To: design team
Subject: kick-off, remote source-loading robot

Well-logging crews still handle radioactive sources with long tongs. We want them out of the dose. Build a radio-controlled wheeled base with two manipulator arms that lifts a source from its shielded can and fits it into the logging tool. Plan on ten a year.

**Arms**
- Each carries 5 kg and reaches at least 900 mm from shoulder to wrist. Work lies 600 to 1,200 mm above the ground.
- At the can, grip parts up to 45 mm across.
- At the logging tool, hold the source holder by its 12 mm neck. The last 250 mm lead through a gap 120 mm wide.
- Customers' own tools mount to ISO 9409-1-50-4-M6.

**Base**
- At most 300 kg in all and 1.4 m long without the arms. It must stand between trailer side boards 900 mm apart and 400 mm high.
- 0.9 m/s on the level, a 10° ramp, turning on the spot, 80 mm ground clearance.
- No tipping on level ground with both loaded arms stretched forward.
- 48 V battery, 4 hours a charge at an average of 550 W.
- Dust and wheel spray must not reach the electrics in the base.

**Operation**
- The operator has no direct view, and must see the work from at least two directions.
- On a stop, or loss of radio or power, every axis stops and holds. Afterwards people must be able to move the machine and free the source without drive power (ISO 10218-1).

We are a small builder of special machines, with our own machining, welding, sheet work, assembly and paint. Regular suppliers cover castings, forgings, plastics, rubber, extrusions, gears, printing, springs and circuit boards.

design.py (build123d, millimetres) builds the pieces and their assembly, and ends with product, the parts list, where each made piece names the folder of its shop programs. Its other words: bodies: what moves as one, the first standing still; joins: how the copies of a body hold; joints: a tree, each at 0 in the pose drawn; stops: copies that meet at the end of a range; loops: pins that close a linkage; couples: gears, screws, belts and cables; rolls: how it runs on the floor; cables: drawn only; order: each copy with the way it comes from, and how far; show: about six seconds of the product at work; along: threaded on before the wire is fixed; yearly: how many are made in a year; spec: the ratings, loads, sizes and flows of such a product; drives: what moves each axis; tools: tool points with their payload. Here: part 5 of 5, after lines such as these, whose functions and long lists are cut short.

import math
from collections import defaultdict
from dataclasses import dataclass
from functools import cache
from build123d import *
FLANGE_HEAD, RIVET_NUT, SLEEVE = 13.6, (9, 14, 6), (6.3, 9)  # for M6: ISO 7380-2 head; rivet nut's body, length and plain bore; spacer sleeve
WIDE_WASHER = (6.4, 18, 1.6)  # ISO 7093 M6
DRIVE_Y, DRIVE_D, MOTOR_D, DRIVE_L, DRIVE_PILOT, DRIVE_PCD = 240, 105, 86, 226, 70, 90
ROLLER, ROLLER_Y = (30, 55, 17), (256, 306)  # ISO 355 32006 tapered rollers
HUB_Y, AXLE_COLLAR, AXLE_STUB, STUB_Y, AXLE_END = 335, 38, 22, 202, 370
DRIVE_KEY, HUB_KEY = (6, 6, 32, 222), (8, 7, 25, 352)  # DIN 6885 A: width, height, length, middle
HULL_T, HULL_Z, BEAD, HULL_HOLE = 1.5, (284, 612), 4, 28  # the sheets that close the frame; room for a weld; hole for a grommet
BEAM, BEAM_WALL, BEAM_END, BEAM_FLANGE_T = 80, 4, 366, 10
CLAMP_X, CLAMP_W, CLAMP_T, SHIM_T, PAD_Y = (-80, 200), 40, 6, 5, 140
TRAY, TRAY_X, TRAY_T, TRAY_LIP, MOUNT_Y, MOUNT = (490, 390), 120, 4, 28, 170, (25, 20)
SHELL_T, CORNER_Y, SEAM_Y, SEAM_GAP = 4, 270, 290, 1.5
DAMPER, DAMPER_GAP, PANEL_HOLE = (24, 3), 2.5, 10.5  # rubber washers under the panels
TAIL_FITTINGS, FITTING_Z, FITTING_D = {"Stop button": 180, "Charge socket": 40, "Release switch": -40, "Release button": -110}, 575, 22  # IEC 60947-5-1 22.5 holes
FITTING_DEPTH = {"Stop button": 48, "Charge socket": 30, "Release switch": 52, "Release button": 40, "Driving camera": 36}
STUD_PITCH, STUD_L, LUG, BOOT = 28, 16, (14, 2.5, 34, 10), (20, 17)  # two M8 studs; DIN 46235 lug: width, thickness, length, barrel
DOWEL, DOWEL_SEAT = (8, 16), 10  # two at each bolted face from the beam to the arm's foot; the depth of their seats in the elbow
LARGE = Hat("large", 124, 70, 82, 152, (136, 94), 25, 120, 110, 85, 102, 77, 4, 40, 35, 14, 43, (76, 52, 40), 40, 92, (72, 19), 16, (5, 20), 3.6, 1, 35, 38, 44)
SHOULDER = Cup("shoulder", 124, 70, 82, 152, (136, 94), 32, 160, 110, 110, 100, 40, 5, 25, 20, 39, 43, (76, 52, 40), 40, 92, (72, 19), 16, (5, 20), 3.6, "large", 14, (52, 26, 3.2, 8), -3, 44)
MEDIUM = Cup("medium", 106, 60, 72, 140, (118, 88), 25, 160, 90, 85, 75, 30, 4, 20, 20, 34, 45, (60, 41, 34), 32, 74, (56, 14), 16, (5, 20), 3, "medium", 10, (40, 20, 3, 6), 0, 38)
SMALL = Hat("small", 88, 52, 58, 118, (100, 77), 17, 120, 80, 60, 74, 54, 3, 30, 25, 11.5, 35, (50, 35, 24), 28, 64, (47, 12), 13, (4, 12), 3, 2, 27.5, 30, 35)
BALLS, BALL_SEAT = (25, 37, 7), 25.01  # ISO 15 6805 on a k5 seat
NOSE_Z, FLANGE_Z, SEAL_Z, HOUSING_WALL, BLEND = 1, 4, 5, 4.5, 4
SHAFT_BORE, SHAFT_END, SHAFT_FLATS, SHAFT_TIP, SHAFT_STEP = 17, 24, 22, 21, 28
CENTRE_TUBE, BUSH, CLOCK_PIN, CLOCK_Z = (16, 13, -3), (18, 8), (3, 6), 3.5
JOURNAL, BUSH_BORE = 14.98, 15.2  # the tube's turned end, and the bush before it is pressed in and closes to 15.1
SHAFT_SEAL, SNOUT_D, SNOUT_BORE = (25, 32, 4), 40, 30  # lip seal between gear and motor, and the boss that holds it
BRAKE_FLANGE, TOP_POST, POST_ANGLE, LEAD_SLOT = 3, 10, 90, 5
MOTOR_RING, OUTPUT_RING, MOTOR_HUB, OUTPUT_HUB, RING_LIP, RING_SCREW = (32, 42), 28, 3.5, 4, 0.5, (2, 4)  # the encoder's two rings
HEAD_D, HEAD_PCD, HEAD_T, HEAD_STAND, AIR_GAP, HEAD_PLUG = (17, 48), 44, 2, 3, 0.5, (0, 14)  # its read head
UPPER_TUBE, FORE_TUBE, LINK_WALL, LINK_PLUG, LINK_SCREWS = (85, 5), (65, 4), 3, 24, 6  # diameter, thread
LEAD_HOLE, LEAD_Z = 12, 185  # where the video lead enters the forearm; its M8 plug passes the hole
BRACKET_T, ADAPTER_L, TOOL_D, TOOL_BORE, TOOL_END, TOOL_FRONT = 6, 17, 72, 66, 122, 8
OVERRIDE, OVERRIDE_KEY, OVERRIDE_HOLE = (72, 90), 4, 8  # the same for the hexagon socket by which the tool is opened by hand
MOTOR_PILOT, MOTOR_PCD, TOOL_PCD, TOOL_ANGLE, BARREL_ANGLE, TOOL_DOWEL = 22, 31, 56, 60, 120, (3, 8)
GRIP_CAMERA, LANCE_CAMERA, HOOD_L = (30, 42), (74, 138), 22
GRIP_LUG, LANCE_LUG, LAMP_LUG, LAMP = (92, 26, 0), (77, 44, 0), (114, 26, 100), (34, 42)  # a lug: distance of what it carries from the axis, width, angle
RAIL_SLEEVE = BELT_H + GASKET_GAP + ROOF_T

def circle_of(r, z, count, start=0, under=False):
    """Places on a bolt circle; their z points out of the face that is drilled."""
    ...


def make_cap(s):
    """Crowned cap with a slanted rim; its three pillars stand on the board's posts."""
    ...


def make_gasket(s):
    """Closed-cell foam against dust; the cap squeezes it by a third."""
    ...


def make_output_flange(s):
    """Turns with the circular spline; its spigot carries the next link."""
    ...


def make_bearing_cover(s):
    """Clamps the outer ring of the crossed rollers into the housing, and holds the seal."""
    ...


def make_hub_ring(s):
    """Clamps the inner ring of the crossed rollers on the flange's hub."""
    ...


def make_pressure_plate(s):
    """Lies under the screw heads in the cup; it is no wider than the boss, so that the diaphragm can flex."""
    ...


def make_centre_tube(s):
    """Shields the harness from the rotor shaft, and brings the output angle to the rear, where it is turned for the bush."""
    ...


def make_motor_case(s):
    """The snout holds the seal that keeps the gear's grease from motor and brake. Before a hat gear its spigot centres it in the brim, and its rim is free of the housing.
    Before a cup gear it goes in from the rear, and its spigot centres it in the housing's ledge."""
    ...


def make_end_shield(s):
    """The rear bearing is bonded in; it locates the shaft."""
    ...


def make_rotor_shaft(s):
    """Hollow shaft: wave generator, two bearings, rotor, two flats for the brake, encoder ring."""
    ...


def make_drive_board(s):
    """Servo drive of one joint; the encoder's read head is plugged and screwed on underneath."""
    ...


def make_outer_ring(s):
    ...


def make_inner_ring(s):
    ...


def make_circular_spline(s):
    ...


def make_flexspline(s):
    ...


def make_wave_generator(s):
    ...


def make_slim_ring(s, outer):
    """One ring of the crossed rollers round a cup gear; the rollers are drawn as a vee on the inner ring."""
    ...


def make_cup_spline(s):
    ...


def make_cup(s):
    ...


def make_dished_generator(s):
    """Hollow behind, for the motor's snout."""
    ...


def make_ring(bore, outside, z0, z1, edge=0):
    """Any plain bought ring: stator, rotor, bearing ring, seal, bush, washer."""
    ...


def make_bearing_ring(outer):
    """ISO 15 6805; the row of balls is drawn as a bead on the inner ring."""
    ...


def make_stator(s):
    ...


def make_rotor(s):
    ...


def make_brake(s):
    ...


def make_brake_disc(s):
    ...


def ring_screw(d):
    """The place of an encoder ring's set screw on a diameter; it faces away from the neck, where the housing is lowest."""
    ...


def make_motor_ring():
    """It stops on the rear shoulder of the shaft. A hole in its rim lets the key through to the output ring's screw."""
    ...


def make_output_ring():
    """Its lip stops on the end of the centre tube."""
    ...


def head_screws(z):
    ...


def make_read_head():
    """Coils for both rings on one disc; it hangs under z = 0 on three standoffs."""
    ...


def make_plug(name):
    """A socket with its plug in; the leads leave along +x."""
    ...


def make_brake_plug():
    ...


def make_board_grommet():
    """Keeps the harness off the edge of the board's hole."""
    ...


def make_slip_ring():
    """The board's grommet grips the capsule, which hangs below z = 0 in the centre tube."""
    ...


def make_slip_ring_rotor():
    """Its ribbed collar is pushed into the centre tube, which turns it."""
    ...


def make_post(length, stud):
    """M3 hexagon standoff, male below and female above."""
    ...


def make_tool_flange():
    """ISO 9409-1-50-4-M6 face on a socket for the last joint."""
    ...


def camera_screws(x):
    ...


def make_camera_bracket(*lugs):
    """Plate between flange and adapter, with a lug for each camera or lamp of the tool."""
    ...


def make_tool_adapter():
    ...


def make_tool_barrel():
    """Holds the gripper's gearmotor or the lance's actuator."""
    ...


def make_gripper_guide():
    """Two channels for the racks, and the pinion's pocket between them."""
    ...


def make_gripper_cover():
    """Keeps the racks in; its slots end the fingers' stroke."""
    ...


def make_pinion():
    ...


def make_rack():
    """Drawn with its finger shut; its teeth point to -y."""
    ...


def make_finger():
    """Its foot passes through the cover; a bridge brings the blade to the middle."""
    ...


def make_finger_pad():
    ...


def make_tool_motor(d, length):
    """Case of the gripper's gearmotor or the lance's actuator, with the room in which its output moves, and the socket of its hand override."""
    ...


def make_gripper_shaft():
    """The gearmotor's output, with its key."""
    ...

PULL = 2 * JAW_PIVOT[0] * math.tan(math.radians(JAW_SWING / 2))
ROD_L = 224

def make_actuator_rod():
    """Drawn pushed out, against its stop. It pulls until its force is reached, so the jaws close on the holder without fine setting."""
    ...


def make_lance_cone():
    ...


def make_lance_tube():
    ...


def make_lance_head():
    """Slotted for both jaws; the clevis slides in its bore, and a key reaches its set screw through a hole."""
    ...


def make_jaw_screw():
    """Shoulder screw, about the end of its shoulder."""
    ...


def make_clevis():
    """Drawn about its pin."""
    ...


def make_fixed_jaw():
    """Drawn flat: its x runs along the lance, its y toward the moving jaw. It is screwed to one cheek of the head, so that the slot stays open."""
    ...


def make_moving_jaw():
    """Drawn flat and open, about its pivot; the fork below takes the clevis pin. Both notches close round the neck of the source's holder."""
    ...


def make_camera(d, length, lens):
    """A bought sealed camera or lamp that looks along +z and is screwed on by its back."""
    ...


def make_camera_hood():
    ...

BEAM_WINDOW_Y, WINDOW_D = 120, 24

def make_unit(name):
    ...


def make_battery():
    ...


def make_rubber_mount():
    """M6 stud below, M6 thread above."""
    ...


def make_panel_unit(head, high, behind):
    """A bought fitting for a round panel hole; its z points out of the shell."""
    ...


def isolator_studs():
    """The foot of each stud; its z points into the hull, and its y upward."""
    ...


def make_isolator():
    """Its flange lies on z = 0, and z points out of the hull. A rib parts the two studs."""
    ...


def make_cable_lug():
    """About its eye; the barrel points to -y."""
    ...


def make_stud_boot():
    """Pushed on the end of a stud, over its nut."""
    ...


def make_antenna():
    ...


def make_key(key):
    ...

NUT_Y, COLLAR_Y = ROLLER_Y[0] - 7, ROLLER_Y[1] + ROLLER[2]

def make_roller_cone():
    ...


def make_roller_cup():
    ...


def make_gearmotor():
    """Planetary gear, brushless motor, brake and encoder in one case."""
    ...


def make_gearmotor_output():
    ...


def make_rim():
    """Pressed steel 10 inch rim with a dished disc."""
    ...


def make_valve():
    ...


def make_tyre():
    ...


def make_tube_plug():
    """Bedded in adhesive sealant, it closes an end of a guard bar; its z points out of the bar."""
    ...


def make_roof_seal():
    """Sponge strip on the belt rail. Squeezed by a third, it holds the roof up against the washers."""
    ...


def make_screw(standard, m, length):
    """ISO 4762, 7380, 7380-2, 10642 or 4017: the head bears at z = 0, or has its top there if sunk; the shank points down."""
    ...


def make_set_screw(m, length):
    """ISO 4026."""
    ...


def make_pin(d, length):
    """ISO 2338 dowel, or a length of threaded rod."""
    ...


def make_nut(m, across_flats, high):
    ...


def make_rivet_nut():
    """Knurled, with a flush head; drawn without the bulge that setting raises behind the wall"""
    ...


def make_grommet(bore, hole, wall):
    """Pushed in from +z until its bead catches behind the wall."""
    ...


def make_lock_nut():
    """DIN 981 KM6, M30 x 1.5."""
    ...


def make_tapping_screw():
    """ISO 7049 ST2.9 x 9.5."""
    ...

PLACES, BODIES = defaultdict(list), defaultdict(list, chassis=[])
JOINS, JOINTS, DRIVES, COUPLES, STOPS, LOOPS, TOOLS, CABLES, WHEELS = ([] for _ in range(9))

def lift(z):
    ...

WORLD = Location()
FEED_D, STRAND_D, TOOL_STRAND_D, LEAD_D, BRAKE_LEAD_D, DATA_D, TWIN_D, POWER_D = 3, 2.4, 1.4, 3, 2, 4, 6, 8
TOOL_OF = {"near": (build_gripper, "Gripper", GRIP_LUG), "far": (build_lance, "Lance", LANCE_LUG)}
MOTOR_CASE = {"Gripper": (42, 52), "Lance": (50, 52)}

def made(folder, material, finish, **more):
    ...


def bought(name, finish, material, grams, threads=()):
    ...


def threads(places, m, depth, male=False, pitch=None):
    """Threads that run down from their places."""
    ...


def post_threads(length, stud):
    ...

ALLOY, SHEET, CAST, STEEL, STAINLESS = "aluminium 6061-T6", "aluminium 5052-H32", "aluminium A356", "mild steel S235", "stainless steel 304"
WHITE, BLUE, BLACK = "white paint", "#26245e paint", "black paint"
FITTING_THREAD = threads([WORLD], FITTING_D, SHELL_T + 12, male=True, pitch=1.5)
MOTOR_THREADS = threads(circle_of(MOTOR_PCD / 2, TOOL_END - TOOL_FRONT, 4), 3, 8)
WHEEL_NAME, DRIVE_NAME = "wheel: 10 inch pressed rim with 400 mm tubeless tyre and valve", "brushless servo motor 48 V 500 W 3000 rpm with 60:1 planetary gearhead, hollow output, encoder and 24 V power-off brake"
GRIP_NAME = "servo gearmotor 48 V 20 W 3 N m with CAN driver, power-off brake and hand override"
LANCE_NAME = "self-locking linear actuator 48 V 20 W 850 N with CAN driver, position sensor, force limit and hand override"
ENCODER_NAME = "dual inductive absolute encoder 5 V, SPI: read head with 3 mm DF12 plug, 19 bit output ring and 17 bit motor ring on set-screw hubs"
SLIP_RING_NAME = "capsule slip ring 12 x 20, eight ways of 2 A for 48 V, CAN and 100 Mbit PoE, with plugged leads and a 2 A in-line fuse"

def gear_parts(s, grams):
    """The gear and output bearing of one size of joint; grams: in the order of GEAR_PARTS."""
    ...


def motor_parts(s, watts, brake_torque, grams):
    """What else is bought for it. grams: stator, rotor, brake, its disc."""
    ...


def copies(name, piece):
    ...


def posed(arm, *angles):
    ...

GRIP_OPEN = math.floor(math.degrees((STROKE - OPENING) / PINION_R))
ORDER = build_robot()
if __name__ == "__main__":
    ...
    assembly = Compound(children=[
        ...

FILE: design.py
        *copies("Medium motor case", make_motor_case(MEDIUM)),  # Medium motor case
        *copies("Medium end shield", make_end_shield(MEDIUM)),  # Medium end shield
        *copies("Medium rotor shaft", make_rotor_shaft(MEDIUM)),  # Medium rotor shaft
        *copies("Medium drive board", make_drive_board(MEDIUM)),  # Medium drive board
        *copies("Medium bearing cover", make_bearing_cover(MEDIUM)),  # Medium bearing cover
        *copies("Medium hub ring", make_hub_ring(MEDIUM)),  # Medium hub ring
        *copies("Medium pressure plate", make_pressure_plate(MEDIUM)),  # Medium pressure plate
        *copies("Medium output bearing outer", make_slim_ring(MEDIUM, True)),  # Medium output bearing outer
        *copies("Medium output bearing inner", make_slim_ring(MEDIUM, False)),  # Medium output bearing inner
        *copies("Medium circular spline", make_cup_spline(MEDIUM)),  # Medium circular spline
        *copies("Medium flexspline", make_cup(MEDIUM)),  # Medium flexspline
        *copies("Medium wave generator", make_dished_generator(MEDIUM)),  # Medium wave generator
        *copies("Medium stator", make_stator(MEDIUM)),  # Medium stator
        *copies("Medium rotor", make_rotor(MEDIUM)),  # Medium rotor
        *copies("Medium brake", make_brake(MEDIUM)),  # Medium brake
        *copies("Medium brake disc", make_brake_disc(MEDIUM)),  # Medium brake disc
        *copies("Medium seal", make_ring(MEDIUM.collar - 0.2, MEDIUM.gear + 2.2, SEAL_Z - 3, SEAL_Z)),  # Medium seal
        *copies("Medium post", make_post(MEDIUM.post, 8)),  # Medium post
        *copies("Small cap", make_cap(SMALL)),  # Small cap
        *copies("Small gasket", make_gasket(SMALL)),  # Small gasket
        *copies("Small output flange", make_output_flange(SMALL)),  # Small output flange
        *copies("Small centre tube", make_centre_tube(SMALL)),  # Small centre tube
        *copies("Small motor case", make_motor_case(SMALL)),  # Small motor case
        *copies("Small end shield", make_end_shield(SMALL)),  # Small end shield
        *copies("Small rotor shaft", make_rotor_shaft(SMALL)),  # Small rotor shaft
        *copies("Small drive board", make_drive_board(SMALL)),  # Small drive board
        *copies("Small output bearing outer", make_outer_ring(SMALL)),  # Small output bearing outer
        *copies("Small output bearing inner", make_inner_ring(SMALL)),  # Small output bearing inner
        *copies("Small circular spline", make_circular_spline(SMALL)),  # Small circular spline
        *copies("Small flexspline", make_flexspline(SMALL)),  # Small flexspline
        *copies("Small wave generator", make_wave_generator(SMALL)),  # Small wave generator
        *copies("Small stator", make_stator(SMALL)),  # Small stator
        *copies("Small rotor", make_rotor(SMALL)),  # Small rotor
        *copies("Small brake", make_brake(SMALL)),  # Small brake
        *copies("Small brake disc", make_brake_disc(SMALL)),  # Small brake disc
        *copies("Small seal", make_ring(SMALL.collar - 0.2, SMALL.gear + 2.2, SEAL_Z - 3, SEAL_Z)),  # Small seal
        *copies("Small post", make_post(SMALL.post, 8)),  # Small post
        *copies("Tool flange", make_tool_flange()),  # Tool flange
        *copies("Tool barrel", make_tool_barrel()),  # Tool barrel
        *copies("Lance cone", make_lance_cone()),  # Lance cone
        *copies("Tool adapter", make_tool_adapter()),  # Tool adapter
        *copies("Gripper bracket", make_camera_bracket(GRIP_LUG)),  # Gripper bracket
        *copies("Lance bracket", make_camera_bracket(LANCE_LUG, LAMP_LUG)),  # Lance bracket
        *copies("Gripper guide", make_gripper_guide()),  # Gripper guide
        *copies("Gripper cover", make_gripper_cover()),  # Gripper cover
        *copies("Pinion", make_pinion()),  # Pinion
        *copies("Rack", make_rack()),  # Rack
        *copies("Finger", make_finger()),  # Finger
        *copies("Finger pad", make_finger_pad()),  # Finger pad
        *copies("Lance tube", make_lance_tube()),  # Lance tube
        *copies("Lance head", make_lance_head()),  # Lance head
        *copies("Clevis", make_clevis()),  # Clevis
        *copies("Fixed jaw", make_fixed_jaw()),  # Fixed jaw
        *copies("Moving jaw", make_moving_jaw()),  # Moving jaw
        *copies("Camera hood", make_camera_hood()),  # Camera hood
        *copies("Rotor bearing inner", make_bearing_ring(False)),  # Rotor bearing inner
        *copies("Rotor bearing outer", make_bearing_ring(True)),  # Rotor bearing outer
        *copies("Wave spring", make_ring(32, BALLS[1] - 0.3, 0, 1)),  # Wave spring
        *copies("Tube bush", make_ring(BUSH_BORE, BUSH[0] + 0.08, 0, BUSH[1])),  # Tube bush
        *copies("Motor encoder ring", make_motor_ring()),  # Motor encoder ring
        *copies("Output encoder ring", make_output_ring()),  # Output encoder ring
        *copies("Encoder head", make_read_head()),  # Encoder head
        *copies("Ring screw", make_set_screw(*RING_SCREW)),  # Ring screw
        *copies("Shaft seal", make_ring(SHAFT_SEAL[0] - 0.2, SHAFT_SEAL[1] + 0.2, 0, SHAFT_SEAL[2])),  # Shaft seal
        *copies("Feed plug", make_plug("Feed plug")),  # Feed plug
        *copies("Power plug", make_plug("Power plug")),  # Power plug
        *copies("Motor plug", make_plug("Motor plug")),  # Motor plug
        *copies("Signal plug", make_plug("Signal plug")),  # Signal plug
        *copies("Brake plug", make_brake_plug()),  # Brake plug
        *copies("Board grommet", make_board_grommet()),  # Board grommet
        *copies("Slip ring", make_slip_ring()),  # Slip ring
        *copies("Slip ring rotor", make_slip_ring_rotor()),  # Slip ring rotor
        *copies("Board post", make_post(TOP_POST, 6)),  # Board post
        *copies("Gripper motor", make_tool_motor(*MOTOR_CASE["Gripper"])),  # Gripper motor
        *copies("Gripper motor shaft", make_gripper_shaft()),  # Gripper motor shaft
        *copies("Lance actuator", make_tool_motor(*MOTOR_CASE["Lance"])),  # Lance actuator
        *copies("Lance actuator rod", make_actuator_rod()),  # Lance actuator rod
        *copies("Gripper camera", make_camera(*GRIP_CAMERA, 14)),  # Gripper camera
        *copies("Lance camera", make_camera(*LANCE_CAMERA, 44)),  # Lance camera
        *copies("Work lamp", make_camera(*LAMP, 24)),  # Work lamp
        *copies("Driving camera", make_panel_unit(24, 8, FITTING_DEPTH["Driving camera"])),  # Driving camera
        *copies("Stop button", make_panel_unit(40, 24, FITTING_DEPTH["Stop button"])),  # Stop button
        *copies("Isolator", make_isolator()),  # Isolator
        *copies("Cable lug", make_cable_lug()),  # Cable lug
        *copies("Stud boot", make_stud_boot()),  # Stud boot
        *copies("Release switch", make_panel_unit(26, 14, FITTING_DEPTH["Release switch"])),  # Release switch
        *copies("Release button", make_panel_unit(26, 12, FITTING_DEPTH["Release button"])),  # Release button
        *copies("Antenna", make_antenna()),  # Antenna
        *copies("Charge socket", make_panel_unit(26, 10, FITTING_DEPTH["Charge socket"])),  # Charge socket
        *copies("Panel nut", make_nut(FITTING_D, 27, 5)),  # Panel nut
        *copies("Panel damper", make_ring(10, DAMPER[0], 0, DAMPER[1])),  # Panel damper
        *copies("Tube plug", make_tube_plug()),  # Tube plug
        *copies("Rivet nut", make_rivet_nut()),  # Rivet nut
        *copies("Panel sleeve", make_ring(*SLEEVE, 0, SHELL_T + DAMPER_GAP)),  # Panel sleeve
        *copies("Rail sleeve", make_ring(*SLEEVE, 0, RAIL_SLEEVE)),  # Rail sleeve
        *copies("Roof washer", make_ring(*WIDE_WASHER[:2], 0, WIDE_WASHER[2])),  # Roof washer
        *copies("Grommet", make_grommet(WINDOW_D - 5, WINDOW_D, BEAM_WALL)),  # Grommet
        *copies("Hull grommet", make_grommet(HULL_HOLE - 8, HULL_HOLE, HULL_T)),  # Hull grommet
        *copies("Roof seal", make_roof_seal()),  # Roof seal
        *copies("Lead grommet", make_grommet(LEAD_D, LEAD_HOLE, LINK_WALL)),  # Lead grommet
        *copies("Override plug", make_grommet(0, OVERRIDE_HOLE, LINK_WALL)),  # Override plug
        *copies("Rubber mount", make_rubber_mount()),  # Rubber mount
        *copies("Battery", make_battery()),  # Battery
        *copies("Wheel drive", make_unit("Wheel drive")),  # Wheel drive
        *copies("Arm controller", make_unit("Arm controller")),  # Arm controller
        *copies("Computer", make_unit("Computer")),  # Computer
        *copies("Converter 24 V", make_unit("Converter 24 V")),  # Converter 24 V
        *copies("Converter 12 V", make_unit("Converter 12 V")),  # Converter 12 V
        *copies("Network switch", make_unit("Network switch")),  # Network switch
        *copies("Radio", make_unit("Radio")),  # Radio
        *copies("Shunt regulator", make_unit("Shunt regulator")),  # Shunt regulator
        *copies("Dose rate meter", make_unit("Dose rate meter")),  # Dose rate meter
        *copies("Rescue battery", make_unit("Rescue battery")),  # Rescue battery
        *copies("Safety relay", make_unit("Safety relay")),  # Safety relay
        *copies("Contactor", make_unit("Contactor")),  # Contactor
        *copies("Fuse block", make_unit("Fuse block")),  # Fuse block
        *copies("Main fuse", make_unit("Main fuse")),  # Main fuse
        *copies("Drive fuse", make_unit("Drive fuse")),  # Drive fuse
        *copies("Wheel gearmotor", make_gearmotor()),  # Wheel gearmotor
        *copies("Wheel gearmotor output", make_gearmotor_output()),  # Wheel gearmotor output
        *copies("Roller cone", make_roller_cone()),  # Roller cone
        *copies("Roller cup", make_roller_cup()),  # Roller cup
        *copies("Hub seal", make_ring(AXLE_COLLAR - 0.3, ROLLER[1] + 0.2, 0, 7)),  # Hub seal
        *copies("Lock nut", make_lock_nut()),  # Lock nut
        *copies("Drive key", make_key(DRIVE_KEY)),  # Drive key
        *copies("Hub key", make_key(HUB_KEY)),  # Hub key
        *copies("Rim", make_rim()),  # Rim
        *copies("Tyre", make_tyre()),  # Tyre
        *copies("Valve", make_valve()),  # Valve
        *copies("Clocking pin", make_pin(3, 6)),  # Clocking pin
        *copies("Flange dowel", make_pin(6, 18)),  # Flange dowel
        *copies("Foot dowel", make_pin(*DOWEL)),  # Foot dowel
        *copies("Tool dowel", make_pin(*TOOL_DOWEL)),  # Tool dowel
        *copies("Clevis pin", make_pin(4, 14)),  # Clevis pin
        *copies("Jaw screw", make_jaw_screw()),  # Jaw screw
        *copies("Pull rod", make_ring(0, 6, -ROD_L, 0, 0.6)),  # Pull rod
        *copies("Set screw", make_set_screw(3, 4)),  # Set screw
        *copies("Nut M8", make_nut(8, 13, 6.8)),  # Nut M8
        *copies("Nut M6", make_nut(6, 10, 5.2)),  # Nut M6
        *copies("Nut M5", make_nut(5, 8, 4.7)),  # Nut M5
        *copies("Nut M4", make_nut(4, 7, 3.2)),  # Nut M4
        *copies("Bezel screw", make_tapping_screw()),  # Bezel screw
        *copies("Button screw M3x6", make_screw("ISO7380", 3, 6)),  # Button screw M3x6
        *copies("Button screw M3x8", make_screw("ISO7380", 3, 8)),  # Button screw M3x8
        *copies("Button screw M3x10", make_screw("ISO7380", 3, 10)),  # Button screw M3x10
        *copies("Button screw M4x8", make_screw("ISO7380", 4, 8)),  # Button screw M4x8
        *copies("Button screw M4x10", make_screw("ISO7380", 4, 10)),  # Button screw M4x10
        *copies("Button screw M5x10", make_screw("ISO7380", 5, 10)),  # Button screw M5x10
        *copies("Button screw M5x12", make_screw("ISO7380", 5, 12)),  # Button screw M5x12
        *copies("Button screw M5x16", make_screw("ISO7380", 5, 16)),  # Button screw M5x16
        *copies("Button screw M6x10", make_screw("ISO7380", 6, 10)),  # Button screw M6x10
        *copies("Button screw M6x16", make_screw("ISO7380", 6, 16)),  # Button screw M6x16
        *copies("Cap screw M2x6", make_screw("ISO4762", 2, 6)),  # Cap screw M2x6
        *copies("Cap screw M3x8", make_screw("ISO4762", 3, 8)),  # Cap screw M3x8
        *copies("Cap screw M3x10", make_screw("ISO4762", 3, 10)),  # Cap screw M3x10
        *copies("Cap screw M3x12", make_screw("ISO4762", 3, 12)),  # Cap screw M3x12
        *copies("Cap screw M3x16", make_screw("ISO4762", 3, 16)),  # Cap screw M3x16
        *copies("Cap screw M3x25", make_screw("ISO4762", 3, 25)),  # Cap screw M3x25
        *copies("Cap screw M3x30", make_screw("ISO4762", 3, 30)),  # Cap screw M3x30
        *copies("Cap screw M4x12", make_screw("ISO4762", 4, 12)),  # Cap screw M4x12
        *copies("Cap screw M4x16", make_screw("ISO4762", 4, 16)),  # Cap screw M4x16
        *copies("Cap screw M4x20", make_screw("ISO4762", 4, 20)),  # Cap screw M4x20
        *copies("Cap screw M4x25", make_screw("ISO4762", 4, 25)),  # Cap screw M4x25
        *copies("Cap screw M4x35", make_screw("ISO4762", 4, 35)),  # Cap screw M4x35
        *copies("Cap screw M4x40", make_screw("ISO4762", 4, 40)),  # Cap screw M4x40
        *copies("Cap screw M5x25", make_screw("ISO4762", 5, 25)),  # Cap screw M5x25
        *copies("Cap screw M6x20", make_screw("ISO4762", 6, 20)),  # Cap screw M6x20
        *copies("Cap screw M6x25", make_screw("ISO4762", 6, 25)),  # Cap screw M6x25
        *copies("Cap screw M6x30", make_screw("ISO4762", 6, 30)),  # Cap screw M6x30
        *copies("Cap screw M8x16", make_screw("ISO4762", 8, 16)),  # Cap screw M8x16
        *copies("Cap screw M8x20", make_screw("ISO4762", 8, 20)),  # Cap screw M8x20
        *copies("Cap screw M8x25", make_screw("ISO4762", 8, 25)),  # Cap screw M8x25
        *copies("Cap screw M10x20", make_screw("ISO4762", 10, 20)),  # Cap screw M10x20
        *copies("Flanged screw M6x16", make_screw("ISO7380-2", 6, 16)),  # Flanged screw M6x16
        *copies("Flanged screw M6x70", make_screw("ISO7380-2", 6, 70)),  # Flanged screw M6x70
        *copies("Hexagon bolt M10x16", make_screw("ISO4017", 10, 16)),  # Hexagon bolt M10x16
        *copies("Sunk screw M4x12", make_screw("ISO10642", 4, 12)),  # Sunk screw M4x12
        *copies("Sunk screw M5x16", make_screw("ISO10642", 5, 16)),  # Sunk screw M5x16
        *copies("Sunk screw M5x20", make_screw("ISO10642", 5, 20)),  # Sunk screw M5x20
    ])

product = {
    "name": "Two-arm wheeled robot for loading well-logging sources",
    "yearly": 10,
    "pieces": {
        "Corner post": made("corner_post", STEEL, BLACK),
        "Lower rail": made("lower_rail", STEEL, BLACK),
        "Middle rail": made("middle_rail", STEEL, BLACK),
        "Top rail": made("top_rail", STEEL, BLACK),
        "Cross tube": made("cross_tube", STEEL, BLACK),
        "Beam post": made("beam_post", STEEL, BLACK),
        "Top bar": made("top_bar", STEEL, BLACK),
        "Sill bar": made("sill_bar", STEEL, BLACK),
        "Nose stay": made("nose_stay", STEEL, BLACK),
        "Tail stay": made("tail_stay", STEEL, BLACK),
        "Cross beam": made("cross_beam", STEEL, BLACK),
        "Tube cap": made("tube_cap", STEEL, BLACK),
        "Beam flange": made("beam_flange", STEEL, BLACK),
        "Side plate": made("side_plate", STEEL, BLACK),
        "End plate": made("end_plate", STEEL, BLACK),
        "Battery tray": made("battery_tray", STEEL, BLACK),
        "Battery stop": made("battery_stop", STEEL, BLACK),
        "Clamp shim": made("clamp_shim", SHEET, "aluminium"),
        "Clamp bar": made("clamp_bar", STEEL, BLACK),
        "Guard cheek": made("guard_cheek", STEEL, BLACK),
        "Guard bar": made("guard_bar", STEEL, BLACK),
        "Belly plate": made("belly_plate", SHEET, BLACK),
        "Front wall": made("front_wall", SHEET, BLACK),
        "Rear wall": made("rear_wall", SHEET, BLACK),
        "Nose bulkhead": made("nose_bulkhead", SHEET, BLACK),
        "Tail bulkhead": made("tail_bulkhead", SHEET, BLACK),
        "Deck": made("deck", SHEET, BLACK),
        "Electronics tray": made("electronics_tray", SHEET, "aluminium"),
        "Battery pad": made("battery_pad", "foam", "black foam"),
        "Power board": made("power_board", "FR4", "green plastic"),
        "Hub housing": made("hub_housing", "aluminium 7075-T6", BLACK),
        "Axle": made("axle", "steel C45", "blackened steel", threads=threads([lift(ROLLER_Y[0] + 1)], ROLLER[0], ROLLER_Y[0] + 6 - NUT_Y, male=True, pitch=1.5)),
        "Wheel hub": made("wheel_hub", "steel C45", "zinc steel"),
        "Hub cap": made("hub_cap", "aluminium 7075-T6", BLACK),
        "Near flank": made("near_flank", "ABS", WHITE),
        "Far flank": made("far_flank", "ABS", WHITE),
        "Nose panel": made("nose_panel", "ABS", WHITE),
        "Tail panel": made("tail_panel", "ABS", WHITE),
        "Roof": made("roof", "ABS", WHITE),
        "Belt rail": made("belt_rail", "aluminium 6061-T4", "#1f1c3a paint"),
        "Hatch collar": made("hatch_collar", ALLOY, "#24242c paint"),
        "Hatch lid": made("hatch_lid", "acetal (POM)", "white plastic"),
        "Hatch gasket": made("hatch_gasket", "foam", "black foam"),
        "Outrigger ring": made("outrigger_ring", ALLOY, "#1f1c3a paint"),
        "Near outrigger": made("near_outrigger", CAST, WHITE),
        "Far outrigger": made("far_outrigger", CAST, WHITE),
        "Plinth": made("plinth", ALLOY, WHITE),
        "Mast": made("mast", STEEL, WHITE),
        "Mast head": made("mast_head", "PA12", WHITE),
        "Mast bezel": made("mast_bezel", "PA12", WHITE),
        "Far mast bezel": made("far_mast_bezel", "PA12", WHITE),
        "Arm foot": made("arm_foot", ALLOY, WHITE),
        "Base housing": made("base_housing", CAST, WHITE),
        "Shoulder housing": made("shoulder_housing", CAST, WHITE),
        "Elbow housing": made("elbow_housing", CAST, WHITE),
        "First wrist housing": made("first_wrist_housing", CAST, WHITE),
        "Wrist housing": made("wrist_housing", CAST, WHITE),
        "Forearm elbow": made("forearm_elbow", CAST, WHITE),
        "Upper tube": made("upper_tube", ALLOY, WHITE),
        "Upper tube clip": made("upper_tube_clip", "PA12", "white plastic"),
        "Forearm tube": made("forearm_tube", ALLOY, WHITE),
        "Forearm tube clip": made("forearm_tube_clip", "PA12", "white plastic"),
        "Large cap": made("large_cap", "PA12", BLUE),
        "Large gasket": made("large_gasket", "foam", "black foam"),
        "Large output flange": made("large_output_flange", "aluminium 7075-T6", "aluminium"),
        "Large centre tube": made("large_centre_tube", ALLOY, "aluminium"),
        "Large motor case": made("large_motor_case", ALLOY, "aluminium"),
        "Large end shield": made("large_end_shield", ALLOY, "aluminium"),
        "Large rotor shaft": made("large_rotor_shaft", "alloy steel 42CrMo4", "steel"),
        "Large drive board": made("large_drive_board", "FR4", "green plastic"),
        "Shoulder output flange": made("shoulder_output_flange", "aluminium 7075-T6", "aluminium"),
        "Shoulder motor case": made("shoulder_motor_case", ALLOY, "aluminium"),
        "Shoulder rotor shaft": made("shoulder_rotor_shaft", "alloy steel 42CrMo4", "steel"),
        "Shoulder bearing cover": made("shoulder_bearing_cover", ALLOY, WHITE),
        "Shoulder hub ring": made("shoulder_hub_ring", STAINLESS, "stainless steel"),
        "Shoulder pressure plate": made("shoulder_pressure_plate", "steel C45", "blackened steel"),
        "Medium cap": made("medium_cap", "PA12", BLUE),
        "Medium gasket": made("medium_gasket", "foam", "black foam"),
        "Medium output flange": made("medium_output_flange", "aluminium 7075-T6", "aluminium"),
        "Medium centre tube": made("medium_centre_tube", ALLOY, "aluminium"),
        "Medium motor case": made("medium_motor_case", ALLOY, "aluminium"),
        "Medium end shield": made("medium_end_shield", ALLOY, "aluminium"),
        "Medium rotor shaft": made("medium_rotor_shaft", "alloy steel 42CrMo4", "steel"),
        "Medium drive board": made("medium_drive_board", "FR4", "green plastic"),
        "Medium bearing cover": made("medium_bearing_cover", ALLOY, WHITE),
        "Medium hub ring": made("medium_hub_ring", STAINLESS, "stainless steel"),
        "Medium pressure plate": made("medium_pressure_plate", "steel C45", "blackened steel"),
        "Small cap": made("small_cap", "PA12", BLUE),
        "Small gasket": made("small_gasket", "foam", "black foam"),
        "Small output flange": made("small_output_flange", "aluminium 7075-T6", "aluminium"),
        "Small centre tube": made("small_centre_tube", ALLOY, "aluminium"),
        "Small motor case": made("small_motor_case", ALLOY, "aluminium"),
        "Small end shield": made("small_end_shield", ALLOY, "aluminium"),
        "Small rotor shaft": made("small_rotor_shaft", "alloy steel 42CrMo4", "steel"),
        "Small drive board": made("small_drive_board", "FR4", "green plastic"),
        "Tool flange": made("tool_flange", ALLOY, WHITE),
        "Tool barrel": made("tool_barrel", ALLOY, WHITE),
        "Lance cone": made("lance_cone", ALLOY, WHITE),
        "Tool adapter": made("tool_adapter", ALLOY, "aluminium"),
        "Gripper bracket": made("gripper_bracket", ALLOY, WHITE),
        "Lance bracket": made("lance_bracket", ALLOY, WHITE),
        "Gripper guide": made("gripper_guide", ALLOY, "aluminium"),
        "Gripper cover": made("gripper_cover", STAINLESS, "stainless steel"),
        "Pinion": made("pinion", "steel C45", "blackened steel"),
        "Rack": made("rack", "steel C45", "blackened steel"),
        "Finger": made("finger", STAINLESS, "stainless steel"),
        "Finger pad": made("finger_pad", "rubber NBR", "black rubber"),
        "Lance tube": made("lance_tube", ALLOY, "aluminium"),
        "Lance head": made("lance_head", ALLOY, "#6f737b paint"),
        "Clevis": made("clevis", STAINLESS, "stainless steel"),
        "Fixed jaw": made("fixed_jaw", "aluminium 7075-T6", "aluminium"),
        "Moving jaw": made("moving_jaw", "aluminium 7075-T6", "#4a4c50 anodised aluminium"),
        "Camera hood": made("camera_hood", "PA12", "black plastic"),
        "Rotor bearing inner": {"bought": "BEARING 6805"},
        "Rotor bearing outer": {"bought": "BEARING 6805"},
        "Wave spring": bought("wave spring washer for a 37 mm bearing, 2.5 free, 60 N at 1", "steel", "spring steel", 1),
        "Tube bush": bought("polymer plain bush 15 x 18 x 8", "yellow plastic", "acetal (POM)", 1),
        "Motor encoder ring": bought(ENCODER_NAME, "aluminium", "aluminium", 17, threads(ring_screw(MOTOR_RING[1]), RING_SCREW[0], (MOTOR_RING[1] - SHAFT_TIP) / 2)),
        "Output encoder ring": bought(ENCODER_NAME, "aluminium", "aluminium", 5, threads(ring_screw(OUTPUT_RING), RING_SCREW[0], (OUTPUT_RING - JOURNAL) / 2)),
        "Encoder head": bought(ENCODER_NAME, "green plastic", "FR4", 8, threads(head_screws(0), 2, HEAD_STAND + HEAD_T)),
        "Ring screw": {"bought": "ISO4026 M2x4"},
        "Shaft seal": bought("rotary lip seal 25 x 32 x 4", "black rubber", "rubber FKM", 3),
        "Feed plug": bought("XT60 right-angle board connector, mated pair, 30 A", "yellow plastic", "PA6", 7),
        "Power plug": bought("XT30 right-angle board connector, mated pair, 15 A", "yellow plastic", "PA6", 3),
        "Motor plug": bought("MR30 three-pole right-angle board connector, mated pair, 15 A", "yellow plastic", "PA6", 4),
        "Signal plug": bought("JST PH four-way side-entry board connector, mated pair, 2 A", "white plastic", "PA6", 1),
        "Brake plug": bought("JST GH two-way top-entry board connector, mated pair, 1 A", "white plastic", "PA6", 0.3),
        "Board grommet": bought("low push-in grommet 12 for a 15 mm hole", "black rubber", "rubber EPDM", 0.5),
        "Slip ring": bought(SLIP_RING_NAME, "black plastic", "PA6", 4),
        "Slip ring rotor": bought(SLIP_RING_NAME, "black plastic", "PA6", 3),
        "Board post": bought("hexagon standoff M3 x 10, male-female", "zinc steel", "steel", 2, post_threads(TOP_POST, 6)),
        "Gripper motor": bought(GRIP_NAME, "black paint", "steel", 300, MOTOR_THREADS),
        "Gripper motor shaft": bought(GRIP_NAME, "steel", "steel", 28),
        "Lance actuator": bought(LANCE_NAME, "black paint", "steel", 380, MOTOR_THREADS),
        "Lance actuator rod": bought(LANCE_NAME, "steel", "steel", 18, threads([lift(TOOL_END - TOOL_FRONT + 14)], 6, 14)),
        "Gripper camera": bought("sealed colour camera with laser pointer, PoE 48 V 3 W", "black paint", "aluminium", 70, threads(camera_screws(0), 4, 9)),
        "Lance camera": bought("radiation-tolerant zoom camera, PoE 48 V 8 W, with 12 V lamp output", WHITE, "aluminium", 520, threads(camera_screws(0), 4, 9)),
        "Work lamp": bought("sealed LED spot lamp 12 V 3 W", "grey paint", "aluminium", 65, threads(camera_screws(0), 4, 9)),
        "Driving camera": bought("sealed panel camera M22, PoE 48 V 2 W", "black plastic", "aluminium", 60, FITTING_THREAD),
        "Stop button": bought("emergency stop button 22 mm, two NC contacts 24 V 3 A, sealed front and back", "red plastic", "PA6", 70, FITTING_THREAD),
        "Isolator": bought("battery isolator switch 60 V 150 A, sealed, with gasketed flange and two M8 studs", "black plastic", "PA6", 320, threads([p * lift(STUD_L) for p in isolator_studs()], 8, STUD_L, male=True)),
        "Cable lug": bought("crimp lug DIN 46235, 16 mm2, M8", "tin", "copper", 13),
        "Stud boot": bought("push-on insulating cap for an M8 stud", "red rubber", "rubber EPDM", 3),
        "Release switch": bought("three-position key switch 22 mm, two NC and two NO contacts 60 V 3 A, sealed front and back", "black plastic", "PA6", 90, FITTING_THREAD),
        "Release button": bought("push button 22 mm, one NO contact 24 V 3 A, sealed front and back", "black plastic", "PA6", 40, FITTING_THREAD),
        "Antenna": bought("self-adhesive printed dipole antenna 2.4 and 5.8 GHz, 44 x 14, for a coaxial lead", "black plastic", "FR4", 2.5),
        "Charge socket": bought("capped charge socket 60 V 20 A, sealed front and back", "black plastic", "PA6", 45, FITTING_THREAD),
        "Panel nut": bought("panel nut M22 x 1.5", "black plastic", "PA6", 3, threads([lift(5)], FITTING_D, 5, pitch=1.5)),
        "Panel damper": bought("self-adhesive rubber washer 10 x 24 x 3", "black rubber", "rubber EPDM", 2),
        "Tube plug": bought("push-in plug for round tube 25 x 2.5", "black plastic", "PA6", 3),
        "Rivet nut": bought("blind rivet nut M6, knurled, flush head, for a 9 mm hole", "zinc steel", "steel", 4, threads([lift(-RIVET_NUT[2])], 6, RIVET_NUT[1] - RIVET_NUT[2])),
        "Panel sleeve": bought("spacer sleeve 6.3 x 9 x 6.5", "zinc steel", "steel", 2),
        "Rail sleeve": bought("spacer sleeve 6.3 x 9 x 46", "zinc steel", "steel", 11),
        "Roof washer": bought("large washer ISO 7093 M6, 6.4 x 18 x 1.6", "zinc steel", "steel", 3),
        "Grommet": bought("push-in grommet 19 for a 24 mm hole", "black rubber", "rubber EPDM", 3),
        "Hull grommet": bought("push-through membrane grommet for a 28 mm hole, IP67", "black rubber", "rubber EPDM", 4),
        "Roof seal": bought("self-adhesive EPDM sponge strip 20 x 3, 3.2 m", "black foam", "foam", 30),
        "Lead grommet": bought("slit push-in grommet that grips a 3 mm lead, for a 12 mm hole", "white plastic", "rubber EPDM", 1),
        "Override plug": bought("push-in blanking plug for an 8 mm hole", "white plastic", "rubber EPDM", 1),
        "Rubber mount": bought("anti-vibration mount 25 x 20, M6 male-female", "black rubber", "steel", 28, threads([WORLD], 6, CLAMP_T, male=True) + threads([lift(MOUNT[1])], 6, 9)),
        "Battery": bought("LiFePO4 battery pack 48 V 50 Ah, 15 cells, 100 A, with BMS protection, thermistors, fused charge port and two lifting straps", "#2b4f8a paint", "steel", 25000),
        "Wheel drive": bought("servo drive 48 V 15 A, 30 A peak, CAN, with safe torque off, separately fed brake output and brake-release input", "black paint", "aluminium", 420),
        "Arm controller": bought("six-axis motion controller 24 V 10 W, CAN and Ethernet", "grey paint", "aluminium", 380),
        "Computer": bought("fanless computer 24 V 45 W", "aluminium", "aluminium", 1100),
        "Converter 24 V": bought("DC-DC converter 48 V to 24 V 200 W", "aluminium", "aluminium", 300),
        "Converter 12 V": bought("DC-DC converter 48 V to 12 V 60 W", "aluminium", "aluminium", 220),
        "Network switch": bought("eight-port PoE Ethernet switch 24 V 30 W", "grey paint", "aluminium", 210),
        "Radio": bought("video and control radio 12 V 12 W with radio stop contact and two SMA antenna ports", "black paint", "aluminium", 180),
        "Shunt regulator": bought("braking shunt regulator 56 V 100 W", "aluminium", "aluminium", 330),
        "Dose rate meter": bought("gamma dose rate meter 12 V 1 W", "yellow plastic", "aluminium", 160),
        "Rescue battery": bought("DC backup supply with LiFePO4 battery 24 V 1.5 Ah, BMS protection, thermistor, charger and fused outputs 24 V 3 A and 48 V 0.5 A", "grey paint", "aluminium", 560),
        "Safety relay": bought("two-channel safety relay 24 V 2 W, PL e, four safety contacts 60 V 3 A, feedback loop and signal contact", "yellow plastic", "aluminium", 360),
        "Contactor": bought("DC contactor 60 V 150 A, 24 V coil, with mirror contact and switched precharge", "black plastic", "aluminium", 430),
        "Fuse block": bought("four-way fuse block with 7.5 A, 3 A and two 2 A 58 V fuses", "black plastic", "aluminium", 60),
        "Main fuse": bought("fuse holder with 125 A 58 V fuse", "black plastic", "aluminium", 90),
        "Drive fuse": bought("fuse holder with 100 A 58 V fuse", "black plastic", "aluminium", 90),
        "Wheel gearmotor": bought(DRIVE_NAME, "black paint", "steel", 5900, threads(circle_of(DRIVE_PCD / 2, DRIVE_Y, 4, 45), 6, 15)),
        "Wheel gearmotor output": bought(DRIVE_NAME, "steel", "steel", 600),
        "Roller cone": bought("tapered roller bearing 32006", "steel", "steel", 115),
        "Roller cup": bought("tapered roller bearing 32006", "steel", "steel", 57),
        "Hub seal": bought("rotary lip seal 38 x 55 x 7", "black rubber", "rubber NBR", 12),
        "Lock nut": bought("self-locking shaft nut KM6, M30 x 1.5", "steel", "steel", 43, threads([lift(7)], ROLLER[0], 7, pitch=1.5)),
        "Drive key": bought("parallel key DIN 6885 A 6 x 6 x 32", "steel", "steel", 9),
        "Hub key": bought("parallel key DIN 6885 A 8 x 7 x 25", "steel", "steel", 10),
        "Rim": bought(WHEEL_NAME, "#dcdee4 paint", "steel", 3600),
        "Tyre": bought(WHEEL_NAME, "black rubber", "rubber NR", 2900),
        "Valve": bought(WHEEL_NAME, "black rubber", "rubber EPDM", 10),
        "Clocking pin": {"bought": "ISO2338 3x6"},
        "Flange dowel": {"bought": "ISO2338 6x18"},
        "Foot dowel": {"bought": "ISO2338 8x16"},
        "Tool dowel": {"bought": "ISO2338 3x8"},
        "Clevis pin": {"bought": "ISO2338 4x14"},
        "Jaw screw": bought("socket shoulder screw 6 x 16, M5", "steel", "steel", 7, threads([WORLD], 5, 9.5, male=True)),

        "Pull rod": {"bought": f"ROD M6x{ROD_L}"},
        "Set screw": {"bought": "ISO4026 M3x4"},
        "Nut M8": {"bought": "ISO4032 M8"},
        "Nut M6": {"bought": "ISO4032 M6"},
        "Nut M5": {"bought": "ISO4032 M5"},
        "Nut M4": {"bought": "ISO4032 M4"},
        "Bezel screw": {"bought": "TAPPING 2.9x9.5"},
        "Button screw M3x6": {"bought": "ISO7380 M3x6"},
        "Button screw M3x8": {"bought": "ISO7380 M3x8"},
        "Button screw M3x10": {"bought": "ISO7380 M3x10"},
        "Button screw M4x8": {"bought": "ISO7380 M4x8"},
        "Button screw M4x10": {"bought": "ISO7380 M4x10"},
        "Button screw M5x10": {"bought": "ISO7380 M5x10"},
        "Button screw M5x12": {"bought": "ISO7380 M5x12"},
        "Button screw M5x16": {"bought": "ISO7380 M5x16"},
        "Button screw M6x10": {"bought": "ISO7380 M6x10"},
        "Button screw M6x16": {"bought": "ISO7380 M6x16"},
        "Cap screw M2x6": {"bought": "ISO4762 M2x6"},
        "Cap screw M3x8": {"bought": "ISO4762 M3x8"},
        "Cap screw M3x10": {"bought": "ISO4762 M3x10"},
        "Cap screw M3x12": {"bought": "ISO4762 M3x12"},
        "Cap screw M3x16": {"bought": "ISO4762 M3x16"},
        "Cap screw M3x25": {"bought": "ISO4762 M3x25"},
        "Cap screw M3x30": {"bought": "ISO4762 M3x30"},
        "Cap screw M4x12": {"bought": "ISO4762 M4x12"},
        "Cap screw M4x16": {"bought": "ISO4762 M4x16"},
        "Cap screw M4x20": {"bought": "ISO4762 M4x20"},
        "Cap screw M4x25": {"bought": "ISO4762 M4x25"},
        "Cap screw M4x35": {"bought": "ISO4762 M4x35"},
        "Cap screw M4x40": {"bought": "ISO4762 M4x40"},
        "Cap screw M5x25": {"bought": "ISO4762 M5x25"},
        "Cap screw M6x20": {"bought": "ISO4762 M6x20"},
        "Cap screw M6x25": {"bought": "ISO4762 M6x25"},
        "Cap screw M6x30": {"bought": "ISO4762 M6x30"},
        "Cap screw M8x16": {"bought": "ISO4762 M8x16"},
        "Cap screw M8x20": {"bought": "ISO4762 M8x20"},
        "Cap screw M8x25": {"bought": "ISO4762 M8x25"},
        "Cap screw M10x20": {"bought": "ISO4762 M10x20"},
        "Flanged screw M6x16": bought("flanged button head screw M6 x 16 to ISO 7380-2", "steel", "steel", 5, threads([WORLD], 6, 16, male=True)),
        "Flanged screw M6x70": bought("flanged button head screw M6 x 70 to ISO 7380-2", "steel", "steel", 15, threads([WORLD], 6, 70, male=True)),
        "Hexagon bolt M10x16": {"bought": "ISO4017 M10x16"},
        "Sunk screw M4x12": {"bought": "ISO10642 M4x12"},
        "Sunk screw M5x16": {"bought": "ISO10642 M5x16"},
        "Sunk screw M5x20": {"bought": "ISO10642 M5x20"},
        **gear_parts(LARGE, (430, 420, 180, 110, 170)),
        **gear_parts(SHOULDER, (84, 76, 430, 130, 330)),
        **gear_parts(MEDIUM, (58, 52, 185, 70, 165)),
        **gear_parts(SMALL, (200, 160, 75, 58, 55)),
        **motor_parts(LARGE, 500, 3.2, (520, 150, 330, 35)),
        **motor_parts(MEDIUM, 250, 1.3, (290, 85, 160, 22)),
        **motor_parts(SMALL, 100, 0.6, (135, 36, 90, 16)),
    },
    "bodies": dict(BODIES),
    "joins": JOINS,
    "joints": JOINTS,
    "drives": DRIVES,
    "couples": COUPLES,
    "stops": STOPS,
    "loops": LOOPS,
    "tools": TOOLS,
    "rolls": {"along": [-1, 0, 0], "wheels": WHEELS},
    "cables": CABLES,
    "order": ORDER,
    "show": [
        {"move": {"roll": 250, **posed("near", -8, -5, -11, -118, -51, 90), **posed("far", 2, -7, -16, -6, -29, -90), "gripper pinion": GRIP_OPEN}, "seconds": 1.6},
        {"move": posed("near", -8, 7, -12, -107, -51, 90), "seconds": 0.6},
        {"move": {"gripper pinion": -GRIP_OPEN / 2}, "seconds": 0.5},
        {"move": {**posed("near", -14, 12, -60, -150, -51, 20), **posed("far", 18, -26, -17, -21, -47, -90)}, "seconds": 1.3},
        {"move": {"lance pull rod": -PULL, "gripper pinion": GRIP_OPEN}, "seconds": 0.6},
        {"move": {**posed("near", -8, -5, -11, -118, -51, 90), **posed("far", 0, 0, 0, 0, 0, 0)}, "seconds": 1.6}],
    "spec": {"grams": 230000, "volts": 48, "watts": 550, "run_hours": 4,
             "mates": [["Tool flange-1", "PCD 50"], ["Tool flange-2", "PCD 50"]]},
}
